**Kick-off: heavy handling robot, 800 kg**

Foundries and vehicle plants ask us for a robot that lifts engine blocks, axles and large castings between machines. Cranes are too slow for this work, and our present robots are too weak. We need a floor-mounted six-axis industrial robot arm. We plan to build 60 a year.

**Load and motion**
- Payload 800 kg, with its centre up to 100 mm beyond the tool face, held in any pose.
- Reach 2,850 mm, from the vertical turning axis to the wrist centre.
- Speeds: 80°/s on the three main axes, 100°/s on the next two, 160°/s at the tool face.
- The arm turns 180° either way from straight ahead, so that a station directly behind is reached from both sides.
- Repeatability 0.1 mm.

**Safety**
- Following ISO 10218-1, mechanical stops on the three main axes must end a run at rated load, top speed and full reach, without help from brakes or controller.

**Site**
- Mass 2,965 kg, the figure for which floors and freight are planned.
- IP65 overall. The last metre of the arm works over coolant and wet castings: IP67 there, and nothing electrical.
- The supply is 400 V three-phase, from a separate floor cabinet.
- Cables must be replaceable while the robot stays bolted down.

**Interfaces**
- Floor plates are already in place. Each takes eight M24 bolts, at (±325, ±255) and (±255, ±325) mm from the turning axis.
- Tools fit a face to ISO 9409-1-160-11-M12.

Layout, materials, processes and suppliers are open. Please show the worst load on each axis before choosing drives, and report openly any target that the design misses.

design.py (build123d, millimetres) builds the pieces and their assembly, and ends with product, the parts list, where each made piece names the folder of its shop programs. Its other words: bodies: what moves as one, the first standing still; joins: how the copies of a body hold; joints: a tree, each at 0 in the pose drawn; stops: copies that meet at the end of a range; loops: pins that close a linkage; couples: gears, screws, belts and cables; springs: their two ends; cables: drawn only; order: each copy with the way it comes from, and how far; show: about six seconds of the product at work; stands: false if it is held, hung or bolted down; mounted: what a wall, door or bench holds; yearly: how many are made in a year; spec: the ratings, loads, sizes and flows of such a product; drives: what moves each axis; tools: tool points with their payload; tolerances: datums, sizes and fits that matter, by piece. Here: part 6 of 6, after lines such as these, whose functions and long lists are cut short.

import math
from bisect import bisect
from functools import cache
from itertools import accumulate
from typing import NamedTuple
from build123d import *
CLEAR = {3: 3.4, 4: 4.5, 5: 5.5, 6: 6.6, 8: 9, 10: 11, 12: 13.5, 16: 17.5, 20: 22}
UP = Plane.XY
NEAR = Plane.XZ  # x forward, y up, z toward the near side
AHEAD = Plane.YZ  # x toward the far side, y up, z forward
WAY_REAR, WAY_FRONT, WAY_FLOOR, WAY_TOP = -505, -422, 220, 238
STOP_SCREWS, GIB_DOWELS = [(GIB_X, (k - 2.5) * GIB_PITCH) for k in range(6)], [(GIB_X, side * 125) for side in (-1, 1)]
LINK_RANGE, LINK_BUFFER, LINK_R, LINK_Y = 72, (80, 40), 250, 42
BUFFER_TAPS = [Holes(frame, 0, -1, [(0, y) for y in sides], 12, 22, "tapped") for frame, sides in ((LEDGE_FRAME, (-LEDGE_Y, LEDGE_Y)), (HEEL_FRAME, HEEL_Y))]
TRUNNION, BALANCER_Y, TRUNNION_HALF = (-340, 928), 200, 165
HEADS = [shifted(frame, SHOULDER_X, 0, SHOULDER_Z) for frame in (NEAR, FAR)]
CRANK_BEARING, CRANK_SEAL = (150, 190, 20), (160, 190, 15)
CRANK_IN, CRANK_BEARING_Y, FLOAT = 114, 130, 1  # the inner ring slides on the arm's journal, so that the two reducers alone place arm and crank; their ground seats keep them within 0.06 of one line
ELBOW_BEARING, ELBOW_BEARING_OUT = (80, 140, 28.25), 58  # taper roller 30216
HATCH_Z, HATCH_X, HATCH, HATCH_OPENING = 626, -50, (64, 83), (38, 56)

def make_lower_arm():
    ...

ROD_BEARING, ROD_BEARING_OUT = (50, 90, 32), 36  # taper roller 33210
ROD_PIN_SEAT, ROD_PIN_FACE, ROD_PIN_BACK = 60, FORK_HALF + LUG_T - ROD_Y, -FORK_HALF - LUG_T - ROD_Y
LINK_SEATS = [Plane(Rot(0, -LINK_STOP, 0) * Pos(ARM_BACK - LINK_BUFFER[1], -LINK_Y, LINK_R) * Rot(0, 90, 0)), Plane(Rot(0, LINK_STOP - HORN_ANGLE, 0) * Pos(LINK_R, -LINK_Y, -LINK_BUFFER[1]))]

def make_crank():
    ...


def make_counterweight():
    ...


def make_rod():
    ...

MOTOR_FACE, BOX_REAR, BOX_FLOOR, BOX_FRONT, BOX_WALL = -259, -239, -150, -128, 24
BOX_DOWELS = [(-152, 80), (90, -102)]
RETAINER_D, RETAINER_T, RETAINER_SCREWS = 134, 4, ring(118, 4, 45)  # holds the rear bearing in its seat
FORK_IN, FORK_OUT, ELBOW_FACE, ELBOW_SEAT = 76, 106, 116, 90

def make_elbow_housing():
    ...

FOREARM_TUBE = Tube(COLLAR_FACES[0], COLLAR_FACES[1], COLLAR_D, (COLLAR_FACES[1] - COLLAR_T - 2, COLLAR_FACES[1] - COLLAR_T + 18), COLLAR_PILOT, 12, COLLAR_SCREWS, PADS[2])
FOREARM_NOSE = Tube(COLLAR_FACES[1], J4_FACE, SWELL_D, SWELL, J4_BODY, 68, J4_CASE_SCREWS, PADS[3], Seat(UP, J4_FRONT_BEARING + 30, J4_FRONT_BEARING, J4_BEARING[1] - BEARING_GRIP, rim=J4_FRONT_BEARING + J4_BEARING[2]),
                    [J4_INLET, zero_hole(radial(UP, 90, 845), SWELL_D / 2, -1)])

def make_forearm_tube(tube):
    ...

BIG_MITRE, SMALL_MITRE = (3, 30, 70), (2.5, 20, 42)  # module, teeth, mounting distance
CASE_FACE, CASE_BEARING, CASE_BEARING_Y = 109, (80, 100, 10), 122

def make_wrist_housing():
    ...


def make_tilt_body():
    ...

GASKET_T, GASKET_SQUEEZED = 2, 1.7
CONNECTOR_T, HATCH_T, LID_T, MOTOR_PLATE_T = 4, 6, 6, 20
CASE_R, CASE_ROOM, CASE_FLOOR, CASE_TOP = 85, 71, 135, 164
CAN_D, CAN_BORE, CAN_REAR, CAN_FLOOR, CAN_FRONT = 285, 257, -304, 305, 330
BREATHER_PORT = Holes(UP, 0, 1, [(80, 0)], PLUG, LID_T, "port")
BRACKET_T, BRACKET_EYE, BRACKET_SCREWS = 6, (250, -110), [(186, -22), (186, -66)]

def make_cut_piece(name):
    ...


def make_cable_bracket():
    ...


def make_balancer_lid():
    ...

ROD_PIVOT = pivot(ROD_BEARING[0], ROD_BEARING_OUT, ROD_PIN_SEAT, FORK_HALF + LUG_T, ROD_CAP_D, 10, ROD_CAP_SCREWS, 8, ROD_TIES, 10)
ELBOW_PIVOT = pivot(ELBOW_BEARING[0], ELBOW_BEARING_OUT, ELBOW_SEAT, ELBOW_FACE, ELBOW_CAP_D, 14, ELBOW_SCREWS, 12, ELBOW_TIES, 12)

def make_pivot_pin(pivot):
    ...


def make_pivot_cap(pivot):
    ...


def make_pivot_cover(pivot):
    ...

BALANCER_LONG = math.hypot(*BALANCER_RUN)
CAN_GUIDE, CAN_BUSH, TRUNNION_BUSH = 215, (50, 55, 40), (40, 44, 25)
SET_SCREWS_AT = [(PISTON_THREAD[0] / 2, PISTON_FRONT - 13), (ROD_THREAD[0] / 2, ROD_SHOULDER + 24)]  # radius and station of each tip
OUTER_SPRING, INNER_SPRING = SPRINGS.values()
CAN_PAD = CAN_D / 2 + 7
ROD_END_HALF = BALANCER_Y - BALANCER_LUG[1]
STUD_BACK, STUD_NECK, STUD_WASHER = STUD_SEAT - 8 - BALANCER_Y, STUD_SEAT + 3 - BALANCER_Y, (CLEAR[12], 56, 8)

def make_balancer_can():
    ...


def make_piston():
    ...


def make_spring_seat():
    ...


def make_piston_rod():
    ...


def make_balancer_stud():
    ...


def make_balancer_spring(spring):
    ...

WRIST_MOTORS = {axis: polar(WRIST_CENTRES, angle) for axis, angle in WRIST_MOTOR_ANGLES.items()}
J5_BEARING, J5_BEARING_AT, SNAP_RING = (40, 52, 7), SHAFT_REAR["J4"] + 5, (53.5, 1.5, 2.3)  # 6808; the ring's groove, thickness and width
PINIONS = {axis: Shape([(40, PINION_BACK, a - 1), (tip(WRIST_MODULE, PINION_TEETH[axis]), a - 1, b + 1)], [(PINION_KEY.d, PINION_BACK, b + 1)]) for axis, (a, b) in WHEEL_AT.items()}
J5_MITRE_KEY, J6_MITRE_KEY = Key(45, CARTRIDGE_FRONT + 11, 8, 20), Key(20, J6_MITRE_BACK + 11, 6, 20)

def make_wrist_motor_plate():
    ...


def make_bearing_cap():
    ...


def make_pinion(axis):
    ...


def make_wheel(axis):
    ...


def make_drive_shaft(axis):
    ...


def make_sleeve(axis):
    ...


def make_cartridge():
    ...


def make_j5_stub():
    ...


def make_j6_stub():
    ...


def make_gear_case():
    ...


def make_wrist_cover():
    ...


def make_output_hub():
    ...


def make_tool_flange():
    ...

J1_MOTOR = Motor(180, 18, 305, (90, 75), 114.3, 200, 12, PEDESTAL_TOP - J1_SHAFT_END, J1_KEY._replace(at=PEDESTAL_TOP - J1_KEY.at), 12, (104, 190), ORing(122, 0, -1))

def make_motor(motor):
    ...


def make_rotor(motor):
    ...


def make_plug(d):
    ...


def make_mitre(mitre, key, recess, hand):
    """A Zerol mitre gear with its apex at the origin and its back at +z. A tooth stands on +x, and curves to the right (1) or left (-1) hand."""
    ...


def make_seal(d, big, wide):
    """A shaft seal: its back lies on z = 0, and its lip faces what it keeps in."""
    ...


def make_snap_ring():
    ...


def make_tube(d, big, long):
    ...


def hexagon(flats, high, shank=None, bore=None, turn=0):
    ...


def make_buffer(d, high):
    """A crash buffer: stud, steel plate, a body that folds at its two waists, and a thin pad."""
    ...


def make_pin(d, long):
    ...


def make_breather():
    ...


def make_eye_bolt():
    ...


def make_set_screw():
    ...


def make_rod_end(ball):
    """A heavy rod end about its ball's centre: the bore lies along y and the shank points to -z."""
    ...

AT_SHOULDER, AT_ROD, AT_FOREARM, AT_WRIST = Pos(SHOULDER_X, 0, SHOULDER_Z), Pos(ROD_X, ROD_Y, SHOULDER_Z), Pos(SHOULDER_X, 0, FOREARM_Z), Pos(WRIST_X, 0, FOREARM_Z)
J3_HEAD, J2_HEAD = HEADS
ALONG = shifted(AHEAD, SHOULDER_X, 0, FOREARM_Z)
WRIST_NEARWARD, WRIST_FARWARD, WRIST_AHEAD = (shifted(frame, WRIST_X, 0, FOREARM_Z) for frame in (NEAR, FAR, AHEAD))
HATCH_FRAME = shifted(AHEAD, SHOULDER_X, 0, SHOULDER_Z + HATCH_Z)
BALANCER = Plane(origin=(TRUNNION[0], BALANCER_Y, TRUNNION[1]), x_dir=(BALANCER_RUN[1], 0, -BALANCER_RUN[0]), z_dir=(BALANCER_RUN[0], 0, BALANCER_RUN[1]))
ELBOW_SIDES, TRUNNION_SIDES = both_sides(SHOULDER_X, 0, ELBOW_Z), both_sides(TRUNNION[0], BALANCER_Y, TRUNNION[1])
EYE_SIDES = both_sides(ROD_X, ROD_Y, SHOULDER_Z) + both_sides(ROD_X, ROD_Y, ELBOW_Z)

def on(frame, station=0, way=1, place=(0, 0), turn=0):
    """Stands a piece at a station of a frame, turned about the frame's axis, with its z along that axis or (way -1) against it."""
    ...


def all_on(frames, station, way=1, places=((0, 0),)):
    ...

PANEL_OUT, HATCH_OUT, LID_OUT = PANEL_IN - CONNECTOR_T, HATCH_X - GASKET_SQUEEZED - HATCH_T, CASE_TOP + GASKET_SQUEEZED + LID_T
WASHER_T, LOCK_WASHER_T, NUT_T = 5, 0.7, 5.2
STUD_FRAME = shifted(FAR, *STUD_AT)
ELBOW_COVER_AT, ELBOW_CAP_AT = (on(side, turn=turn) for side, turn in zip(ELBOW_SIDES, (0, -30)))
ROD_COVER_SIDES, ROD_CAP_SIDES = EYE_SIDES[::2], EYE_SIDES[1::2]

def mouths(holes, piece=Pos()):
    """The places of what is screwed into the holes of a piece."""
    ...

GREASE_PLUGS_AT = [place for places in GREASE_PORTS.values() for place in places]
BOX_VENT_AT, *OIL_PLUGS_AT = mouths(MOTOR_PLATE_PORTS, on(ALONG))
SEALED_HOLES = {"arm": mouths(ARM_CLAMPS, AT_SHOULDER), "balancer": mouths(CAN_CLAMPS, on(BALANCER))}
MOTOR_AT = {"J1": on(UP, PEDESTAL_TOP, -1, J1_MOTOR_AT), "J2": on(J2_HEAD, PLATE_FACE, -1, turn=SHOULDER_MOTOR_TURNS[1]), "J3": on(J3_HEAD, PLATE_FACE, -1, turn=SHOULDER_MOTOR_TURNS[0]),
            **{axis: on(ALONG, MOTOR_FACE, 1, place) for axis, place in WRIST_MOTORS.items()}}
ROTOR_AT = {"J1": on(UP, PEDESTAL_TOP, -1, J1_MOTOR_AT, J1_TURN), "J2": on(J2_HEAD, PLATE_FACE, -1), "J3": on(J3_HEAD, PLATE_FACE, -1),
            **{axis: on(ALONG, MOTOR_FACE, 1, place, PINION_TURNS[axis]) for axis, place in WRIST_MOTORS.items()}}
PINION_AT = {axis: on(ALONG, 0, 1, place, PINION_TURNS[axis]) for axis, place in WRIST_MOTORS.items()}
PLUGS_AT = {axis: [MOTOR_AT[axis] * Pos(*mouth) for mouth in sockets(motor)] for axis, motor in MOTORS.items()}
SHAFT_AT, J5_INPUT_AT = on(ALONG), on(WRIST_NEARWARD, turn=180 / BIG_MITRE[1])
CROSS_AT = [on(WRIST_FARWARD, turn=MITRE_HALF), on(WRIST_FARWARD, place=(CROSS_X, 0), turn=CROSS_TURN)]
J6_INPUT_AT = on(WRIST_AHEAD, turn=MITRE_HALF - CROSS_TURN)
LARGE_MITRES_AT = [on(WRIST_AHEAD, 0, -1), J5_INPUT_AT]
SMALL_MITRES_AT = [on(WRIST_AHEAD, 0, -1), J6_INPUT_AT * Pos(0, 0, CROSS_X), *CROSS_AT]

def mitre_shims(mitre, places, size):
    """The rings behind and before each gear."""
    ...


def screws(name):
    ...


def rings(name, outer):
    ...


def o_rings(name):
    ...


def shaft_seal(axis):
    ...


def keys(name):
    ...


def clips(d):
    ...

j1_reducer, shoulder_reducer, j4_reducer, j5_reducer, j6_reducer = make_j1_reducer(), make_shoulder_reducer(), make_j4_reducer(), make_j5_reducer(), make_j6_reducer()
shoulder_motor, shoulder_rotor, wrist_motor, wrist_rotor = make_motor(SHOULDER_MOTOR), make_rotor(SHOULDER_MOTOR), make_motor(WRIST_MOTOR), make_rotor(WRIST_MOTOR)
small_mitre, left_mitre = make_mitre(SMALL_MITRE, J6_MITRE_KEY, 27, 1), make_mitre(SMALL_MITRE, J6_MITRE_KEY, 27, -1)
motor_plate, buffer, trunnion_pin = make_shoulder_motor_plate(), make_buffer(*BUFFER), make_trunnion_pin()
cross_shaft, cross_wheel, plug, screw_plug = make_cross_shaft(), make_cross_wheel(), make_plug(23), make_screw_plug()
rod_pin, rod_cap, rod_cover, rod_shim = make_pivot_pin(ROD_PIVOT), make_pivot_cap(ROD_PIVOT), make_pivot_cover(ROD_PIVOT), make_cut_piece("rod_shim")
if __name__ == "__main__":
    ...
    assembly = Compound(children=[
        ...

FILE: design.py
        MOTOR_AT["J1"] * make_motor(J1_MOTOR),  # J1 motor case-1
        ROTOR_AT["J1"] * make_rotor(J1_MOTOR),  # J1 motor rotor-1
        *[on(head) * shoulder_reducer[0] for head in HEADS],  # Shoulder reducer case
        *[on(head) * shoulder_reducer[1] for head in HEADS],  # Shoulder reducer carrier
        *[on(head) * shoulder_reducer[2] for head in HEADS],  # Shoulder reducer input
        *[on(head) * motor_plate for head in HEADS],  # Shoulder motor plate
        *[MOTOR_AT[axis] * shoulder_motor for axis in ("J3", "J2")],  # Shoulder motor case
        *[ROTOR_AT[axis] * shoulder_rotor for axis in ("J3", "J2")],  # Shoulder motor rotor
        *[place * buffer for holes in BUFFER_TAPS for place in mouths(holes)],  # Buffer
        *[on(side) * trunnion_pin for side in TRUNNION_SIDES],  # Trunnion pin
        on(BALANCER) * make_balancer_can(),  # Balancer can-1
        on(BALANCER, CAN_REAR - LID_T) * make_balancer_lid(),  # Balancer lid-1
        *[place * make_breather() for place in (*mouths(BREATHER_PORT, on(BALANCER, CAN_REAR - LID_T)), BOX_VENT_AT)],  # Breather
        *[on(BALANCER, at) * make_tube(*CAN_BUSH) for at in (CAN_GUIDE, CAN_FRONT - CAN_BUSH[2])],  # Guide bush
        *[on(side, TRUNNION_HALF - TRUNNION_BUSH[2]) * make_tube(*TRUNNION_BUSH) for side in TRUNNION_SIDES],  # Trunnion bush
        on(BALANCER) * on(AHEAD, -CAN_PAD, -1) * make_eye_bolt(),  # Eye bolt-1
        on(BALANCER) * make_spring_seat(),  # Spring seat-1
        on(BALANCER, OUTER_SPRING.rear) * make_balancer_spring(OUTER_SPRING),  # Balancer spring-1
        on(BALANCER, INNER_SPRING.rear) * make_balancer_spring(INNER_SPRING),  # Balancer inner spring-1
        on(BALANCER) * make_piston(),  # Balancer piston-1
        on(BALANCER) * make_piston_rod(),  # Piston rod-1
        *[on(BALANCER) * on(NEAR, tip, 1, (0, at)) * make_set_screw() for tip, at in SET_SCREWS_AT],  # Set screw
        on(BALANCER, BALANCER_LONG) * make_rod_end(False),  # Rod end-1
        on(BALANCER, BALANCER_LONG) * make_rod_end(True),  # Rod end ball-1
        on(STUD_FRAME) * make_balancer_stud(),  # Balancer stud-1
        on(STUD_FRAME, ROD_END_HALF) * make_tube(*STUD_WASHER),  # Stud washer-1
        on(STUD_FRAME, ROD_END_HALF + STUD_WASHER[2]) * hexagon(18, 10.8, bore=12),  # Stud nut-1
        AT_SHOULDER * make_lower_arm(),  # Lower arm-1
        on(HATCH_FRAME, HATCH_X - GASKET_T) * make_cut_piece("service_gasket"),  # Service gasket-1
        on(HATCH_FRAME, HATCH_OUT) * make_cut_piece("service_cover"),  # Service cover-1
        *[on(side, ELBOW_BEARING_OUT + 1) * make_seal(ELBOW_SEAT, ELBOW_BEARING[1], 12) for side in ELBOW_SIDES],  # Elbow seal
        AT_SHOULDER * make_crank(),  # Crank-1
        on(J3_HEAD, CRANK_IN + CRANK_SEAL[2], -1) * make_seal(*CRANK_SEAL),  # Crank seal-1
        *[AT_SHOULDER * on(seat) * make_buffer(*LINK_BUFFER) for seat in LINK_SEATS],  # Link buffer
        AT_SHOULDER * make_counterweight(),  # Counterweight-1
        AT_ROD * make_rod(),  # Rod-1
        *[on(side, ROD_BEARING_OUT + 1) * make_seal(ROD_PIN_SEAT, ROD_BEARING[1], 8) for side in EYE_SIDES],  # Rod seal
        *[on(side) * rod_pin for side in ROD_CAP_SIDES],  # Rod pin
        *[on(side) * rod_cap for side in ROD_CAP_SIDES],  # Rod cap
        *[on(side, ROD_PIVOT.pin_taps.at) * rod_shim for side in ROD_CAP_SIDES],  # Rod shim
        *[on(side) * rod_cover for side in ROD_COVER_SIDES],  # Rod cover
        ELBOW_CAP_AT * make_pivot_pin(ELBOW_PIVOT),  # Elbow pin-1
        ELBOW_CAP_AT * make_pivot_cap(ELBOW_PIVOT),  # Elbow cap-1
        ELBOW_CAP_AT * Pos(0, 0, ELBOW_PIVOT.pin_taps.at) * make_cut_piece("elbow_shim"),  # Elbow shim-1
        ELBOW_COVER_AT * make_pivot_cover(ELBOW_PIVOT),  # Elbow cover-1
        AT_FOREARM * make_elbow_housing(),  # Elbow housing-1
        SHAFT_AT * make_wrist_motor_plate(),  # Wrist motor plate-1
        on(ALONG, MOTOR_FACE - BRACKET_T) * make_cable_bracket(),  # Cable bracket-1
        *[place * make_pin(8, 30) for place in all_on(ALONG, BOX_REAR - 16, 1, BOX_DOWELS) + all_on(UP, WAY_TOP - 16, 1, GIB_DOWELS)],  # Dowel
        *[MOTOR_AT[axis] * wrist_motor for axis in WRIST_MOTORS],  # Wrist motor case
        *[ROTOR_AT[axis] * wrist_rotor for axis in WRIST_MOTORS],  # Wrist motor rotor
        PINION_AT["J4"] * make_pinion("J4"),  # J4 pinion-1
        PINION_AT["J5"] * make_pinion("J5"),  # J5 pinion-1
        PINION_AT["J6"] * make_pinion("J6"),  # J6 pinion-1

        *[PINION_AT[axis] * Pos(0, 0, PINIONS[axis].outside[-1][2]) * make_tube(CLEAR[8], 30, WASHER_T) for axis in WRIST_MOTORS],  # End washer
        SHAFT_AT * make_wheel("J4"),  # J4 wheel-1
        SHAFT_AT * make_wheel("J5"),  # J5 wheel-1
        SHAFT_AT * make_wheel("J6"),  # J6 wheel-1
        on(ALONG, BOX_FLOOR - RETAINER_T) * make_cut_piece("bearing_retainer"),  # Bearing retainer-1
        SHAFT_AT * make_bearing_cap(),  # Bearing cap-1
        on(ALONG, J5_BEARING_AT - SNAP_RING[1]) * make_snap_ring(),  # Snap ring-1
        shaft_seal("J4"),  # J4 shaft seal-1
        shaft_seal("J5"),  # J5 shaft seal-1
        shaft_seal("J6"),  # J6 shaft seal-1
        SHAFT_AT * make_drive_shaft("J4"),  # J4 drive shaft-1
        SHAFT_AT * make_drive_shaft("J5"),  # J5 drive shaft-1
        SHAFT_AT * make_drive_shaft("J6"),  # J6 drive shaft-1
        SHAFT_AT * make_sleeve("J5"),  # J5 sleeve-1
        SHAFT_AT * make_sleeve("J6"),  # J6 sleeve-1
        SHAFT_AT * make_forearm_tube(FOREARM_TUBE),  # Forearm tube-1
        SHAFT_AT * make_forearm_tube(FOREARM_NOSE),  # Forearm nose-1
        SHAFT_AT * j4_reducer[0],  # J4 reducer case-1
        SHAFT_AT * j4_reducer[1],  # J4 reducer carrier-1
        SHAFT_AT * j4_reducer[2],  # J4 reducer input-1
        AT_WRIST * make_wrist_housing(),  # Wrist housing-1
        SHAFT_AT * make_cartridge(),  # Bearing cartridge-1
        SHAFT_AT * make_j5_stub(),  # J5 stub shaft-1
        SHAFT_AT * make_j6_stub(),  # J6 stub shaft-1
        LARGE_MITRES_AT[0] * make_mitre(BIG_MITRE, J5_MITRE_KEY, 58, 1),  # Large mitre gear-1
        LARGE_MITRES_AT[1] * make_mitre(BIG_MITRE, J5_MITRE_KEY, 58, -1),  # Large left-hand mitre gear-1
        *[place * small_mitre for place in SMALL_MITRES_AT[:2]],  # Small mitre gear
        *[place * left_mitre for place in SMALL_MITRES_AT[2:]],  # Small left-hand mitre gear
        *mitre_shims(BIG_MITRE, LARGE_MITRES_AT, (45, 55)),  # Large shim ring
        *mitre_shims(SMALL_MITRE, SMALL_MITRES_AT, (20, 26)),  # Small shim ring
        *[place * cross_shaft for place in CROSS_AT],  # Cross shaft
        *[place * cross_wheel for place in CROSS_AT],  # Cross wheel
        AT_WRIST * make_tilt_body(),  # Tilt body-1
        on(WRIST_NEARWARD) * j5_reducer[0],  # J5 reducer case-1
        on(WRIST_NEARWARD) * j5_reducer[1],  # J5 reducer carrier-1
        J5_INPUT_AT * j5_reducer[2],  # J5 reducer input-1
        on(WRIST_NEARWARD) * make_wrist_cover(),  # Wrist cover-1
        on(WRIST_FARWARD) * make_gear_case(),  # Gear case-1
        on(WRIST_FARWARD, CASE_FACE + 1) * make_seal(*CASE_BEARING),  # Tilt seal-1
        on(WRIST_FARWARD, CASE_TOP) * make_cut_piece("gear_case_gasket"),  # Gear case gasket-1
        on(WRIST_FARWARD, LID_OUT - LID_T) * make_cut_piece("gear_case_lid"),  # Gear case lid-1
        on(WRIST_AHEAD) * j6_reducer[0],  # J6 reducer case-1
        on(WRIST_AHEAD) * j6_reducer[1],  # J6 reducer carrier-1
        J6_INPUT_AT * j6_reducer[2],  # J6 reducer input-1
        on(WRIST_AHEAD) * make_output_hub(),  # Output hub-1
        on(WRIST_AHEAD) * make_tool_flange(),  # Tool flange-1
        *[PLUGS_AT[axis][0] * plug for axis in ("J1", *WRIST_MOTORS)],  # Power plug
        *[PLUGS_AT[axis][0] * make_plug(40) for axis in ("J2", "J3")],  # Shoulder power plug
        *[places[1] * plug for places in PLUGS_AT.values()],  # Encoder plug
        *[place * screw_plug for place in GREASE_PLUGS_AT],  # Grease plug
        *[place * screw_plug for place in OIL_PLUGS_AT],  # Oil plug
        *[place * screw_plug for places in SEALED_HOLES.values() for place in places],  # Sealing plug
        *o_rings("J1 O-ring"),  # J1 O-ring
        *o_rings("J1 carrier O-ring"),  # J1 carrier O-ring
        *o_rings("Cable tube O-ring"),  # Cable tube O-ring
        *o_rings("Pedestal O-ring"),  # Pedestal O-ring
        *o_rings("J1 motor O-ring"),  # J1 motor O-ring
        *o_rings("Shoulder O-ring"),  # Shoulder O-ring
        *o_rings("Hub inner O-ring"),  # Hub inner O-ring
        *o_rings("Hub outer O-ring"),  # Hub outer O-ring
        *o_rings("Shoulder motor O-ring"),  # Shoulder motor O-ring
        *o_rings("Wrist motor O-ring"),  # Wrist motor O-ring
        *o_rings("Collar O-ring"),  # Collar O-ring
        *o_rings("J4 O-ring"),  # J4 O-ring
        *o_rings("J4 carrier O-ring"),  # J4 carrier O-ring
        *o_rings("J5 O-ring"),  # J5 O-ring
        *o_rings("J5 carrier O-ring"),  # J5 carrier O-ring
        *o_rings("J6 O-ring"),  # J6 O-ring
        *rings("J1 steady bearing", True),  # J1 steady bearing outer ring
        *rings("J1 steady bearing", False),  # J1 steady bearing inner ring
        *rings("Crank bearing", True),  # Crank bearing outer ring
        *rings("Crank bearing", False),  # Crank bearing inner ring
        *rings("Elbow bearing", True),  # Elbow bearing outer ring
        *rings("Elbow bearing", False),  # Elbow bearing inner ring
        *rings("Rod bearing", True),  # Rod bearing outer ring
        *rings("Rod bearing", False),  # Rod bearing inner ring
        *rings("J4 shaft bearing", True),  # J4 shaft bearing outer ring
        *rings("J4 shaft bearing", False),  # J4 shaft bearing inner ring
        *rings("J4 rear bearing", True),  # J4 rear bearing outer ring
        *rings("J4 rear bearing", False),  # J4 rear bearing inner ring
        *rings("J5 rear bearing", True),  # J5 rear bearing outer ring
        *rings("J5 rear bearing", False),  # J5 rear bearing inner ring
        *rings("J5 shaft bearing", True),  # J5 shaft bearing outer ring
        *rings("J5 shaft bearing", False),  # J5 shaft bearing inner ring
        *rings("J6 shaft bearing", True),  # J6 shaft bearing outer ring
        *rings("J6 shaft bearing", False),  # J6 shaft bearing inner ring
        *rings("Cartridge bearing", True),  # Cartridge bearing outer ring
        *rings("Cartridge bearing", False),  # Cartridge bearing inner ring
        *rings("Inner shaft bearing", True),  # Inner shaft bearing outer ring
        *rings("Inner shaft bearing", False),  # Inner shaft bearing inner ring
        *rings("Cross shaft bearing", True),  # Cross shaft bearing outer ring
        *rings("Cross shaft bearing", False),  # Cross shaft bearing inner ring
        *rings("Tilt bearing", True),  # Tilt bearing outer ring
        *rings("Tilt bearing", False),  # Tilt bearing inner ring
        *keys("J1 motor key"),  # J1 motor key
        *keys("Shoulder motor key"),  # Shoulder motor key
        *keys("Wrist motor key"),  # Wrist motor key
        *keys("J4 wheel key"),  # J4 wheel key
        *keys("Large mitre key"),  # Large mitre key
        *keys("Gear key"),  # Gear key
        *clips(65),  # Circlip 65
        *clips(45),  # Circlip 45
        *clips(40),  # Circlip 40
        *clips(20),  # Circlip 20
        *screws("J1 carrier screw"),  # J1 carrier screw
        *screws("Cable tube screw"),  # Cable tube screw
        *screws("Base cover screw"),  # Base cover screw
        *screws("Connector plate screw"),  # Connector plate screw
        *screws("Connector screw"),  # Connector screw
        *screws("Battery lid screw"),  # Battery lid screw
        *screws("Standoff screw"),  # Standoff screw
        *screws("Board screw"),  # Board screw
        *screws("Earth stud"),  # Earth stud
        *screws("Earth screw"),  # Earth screw
        *screws("Outside earth screw"),  # Outside earth screw
        *screws("Hatch screw"),  # Hatch screw
        *screws("Stop block screw"),  # Stop block screw
        *screws("J1 case screw"),  # J1 case screw
        *screws("Cable cap screw"),  # Cable cap screw
        *screws("J1 gear screw, thread lock"),  # J1 gear screw, thread lock
        *screws("J1 pinion screw, thread lock"),  # J1 pinion screw, thread lock
        *screws("Pedestal screw"),  # Pedestal screw
        *screws("Main motor screw"),  # Main motor screw
        *screws("Stop dog screw"),  # Stop dog screw
        *screws("Shoulder case screw"),  # Shoulder case screw
        *screws("Shoulder carrier screw"),  # Shoulder carrier screw
        *screws("Gland screw"),  # Gland screw
        *screws("Trunnion screw"),  # Trunnion screw
        *screws("Balancer lid screw"),  # Balancer lid screw
        *screws("Balancer stud screw, thread lock"),  # Balancer stud screw, thread lock
        *screws("Service cover screw"),  # Service cover screw
        *screws("Counterweight screw"),  # Counterweight screw
        *screws("Rod cap screw"),  # Rod cap screw
        *screws("Rod tie screw, thread lock"),  # Rod tie screw, thread lock
        *screws("Elbow cap screw"),  # Elbow cap screw
        *screws("Elbow tie screw, thread lock"),  # Elbow tie screw, thread lock
        *screws("Retainer screw, thread lock"),  # Retainer screw, thread lock
        *screws("Bearing cap screw"),  # Bearing cap screw
        *screws("Collar screw"),  # Collar screw
        *screws("J4 case screw"),  # J4 case screw
        *screws("Motor plate screw"),  # Motor plate screw
        *screws("Wrist motor screw"),  # Wrist motor screw
        *screws("Cable bracket screw"),  # Cable bracket screw
        *screws("J4 pinion screw, thread lock"),  # J4 pinion screw, thread lock
        *screws("J5 pinion screw, thread lock"),  # J5 pinion screw, thread lock
        *screws("J6 pinion screw, thread lock"),  # J6 pinion screw, thread lock
        *screws("J4 carrier screw"),  # J4 carrier screw
        *screws("Cartridge screw"),  # Cartridge screw
        *screws("J5 carrier screw"),  # J5 carrier screw
        *screws("J5 case screw"),  # J5 case screw
        *screws("Gear case screw"),  # Gear case screw
        *screws("Gear case lid screw"),  # Gear case lid screw
        *screws("J6 case screw"),  # J6 case screw
        *screws("Tool flange screw"),  # Tool flange screw
    ])
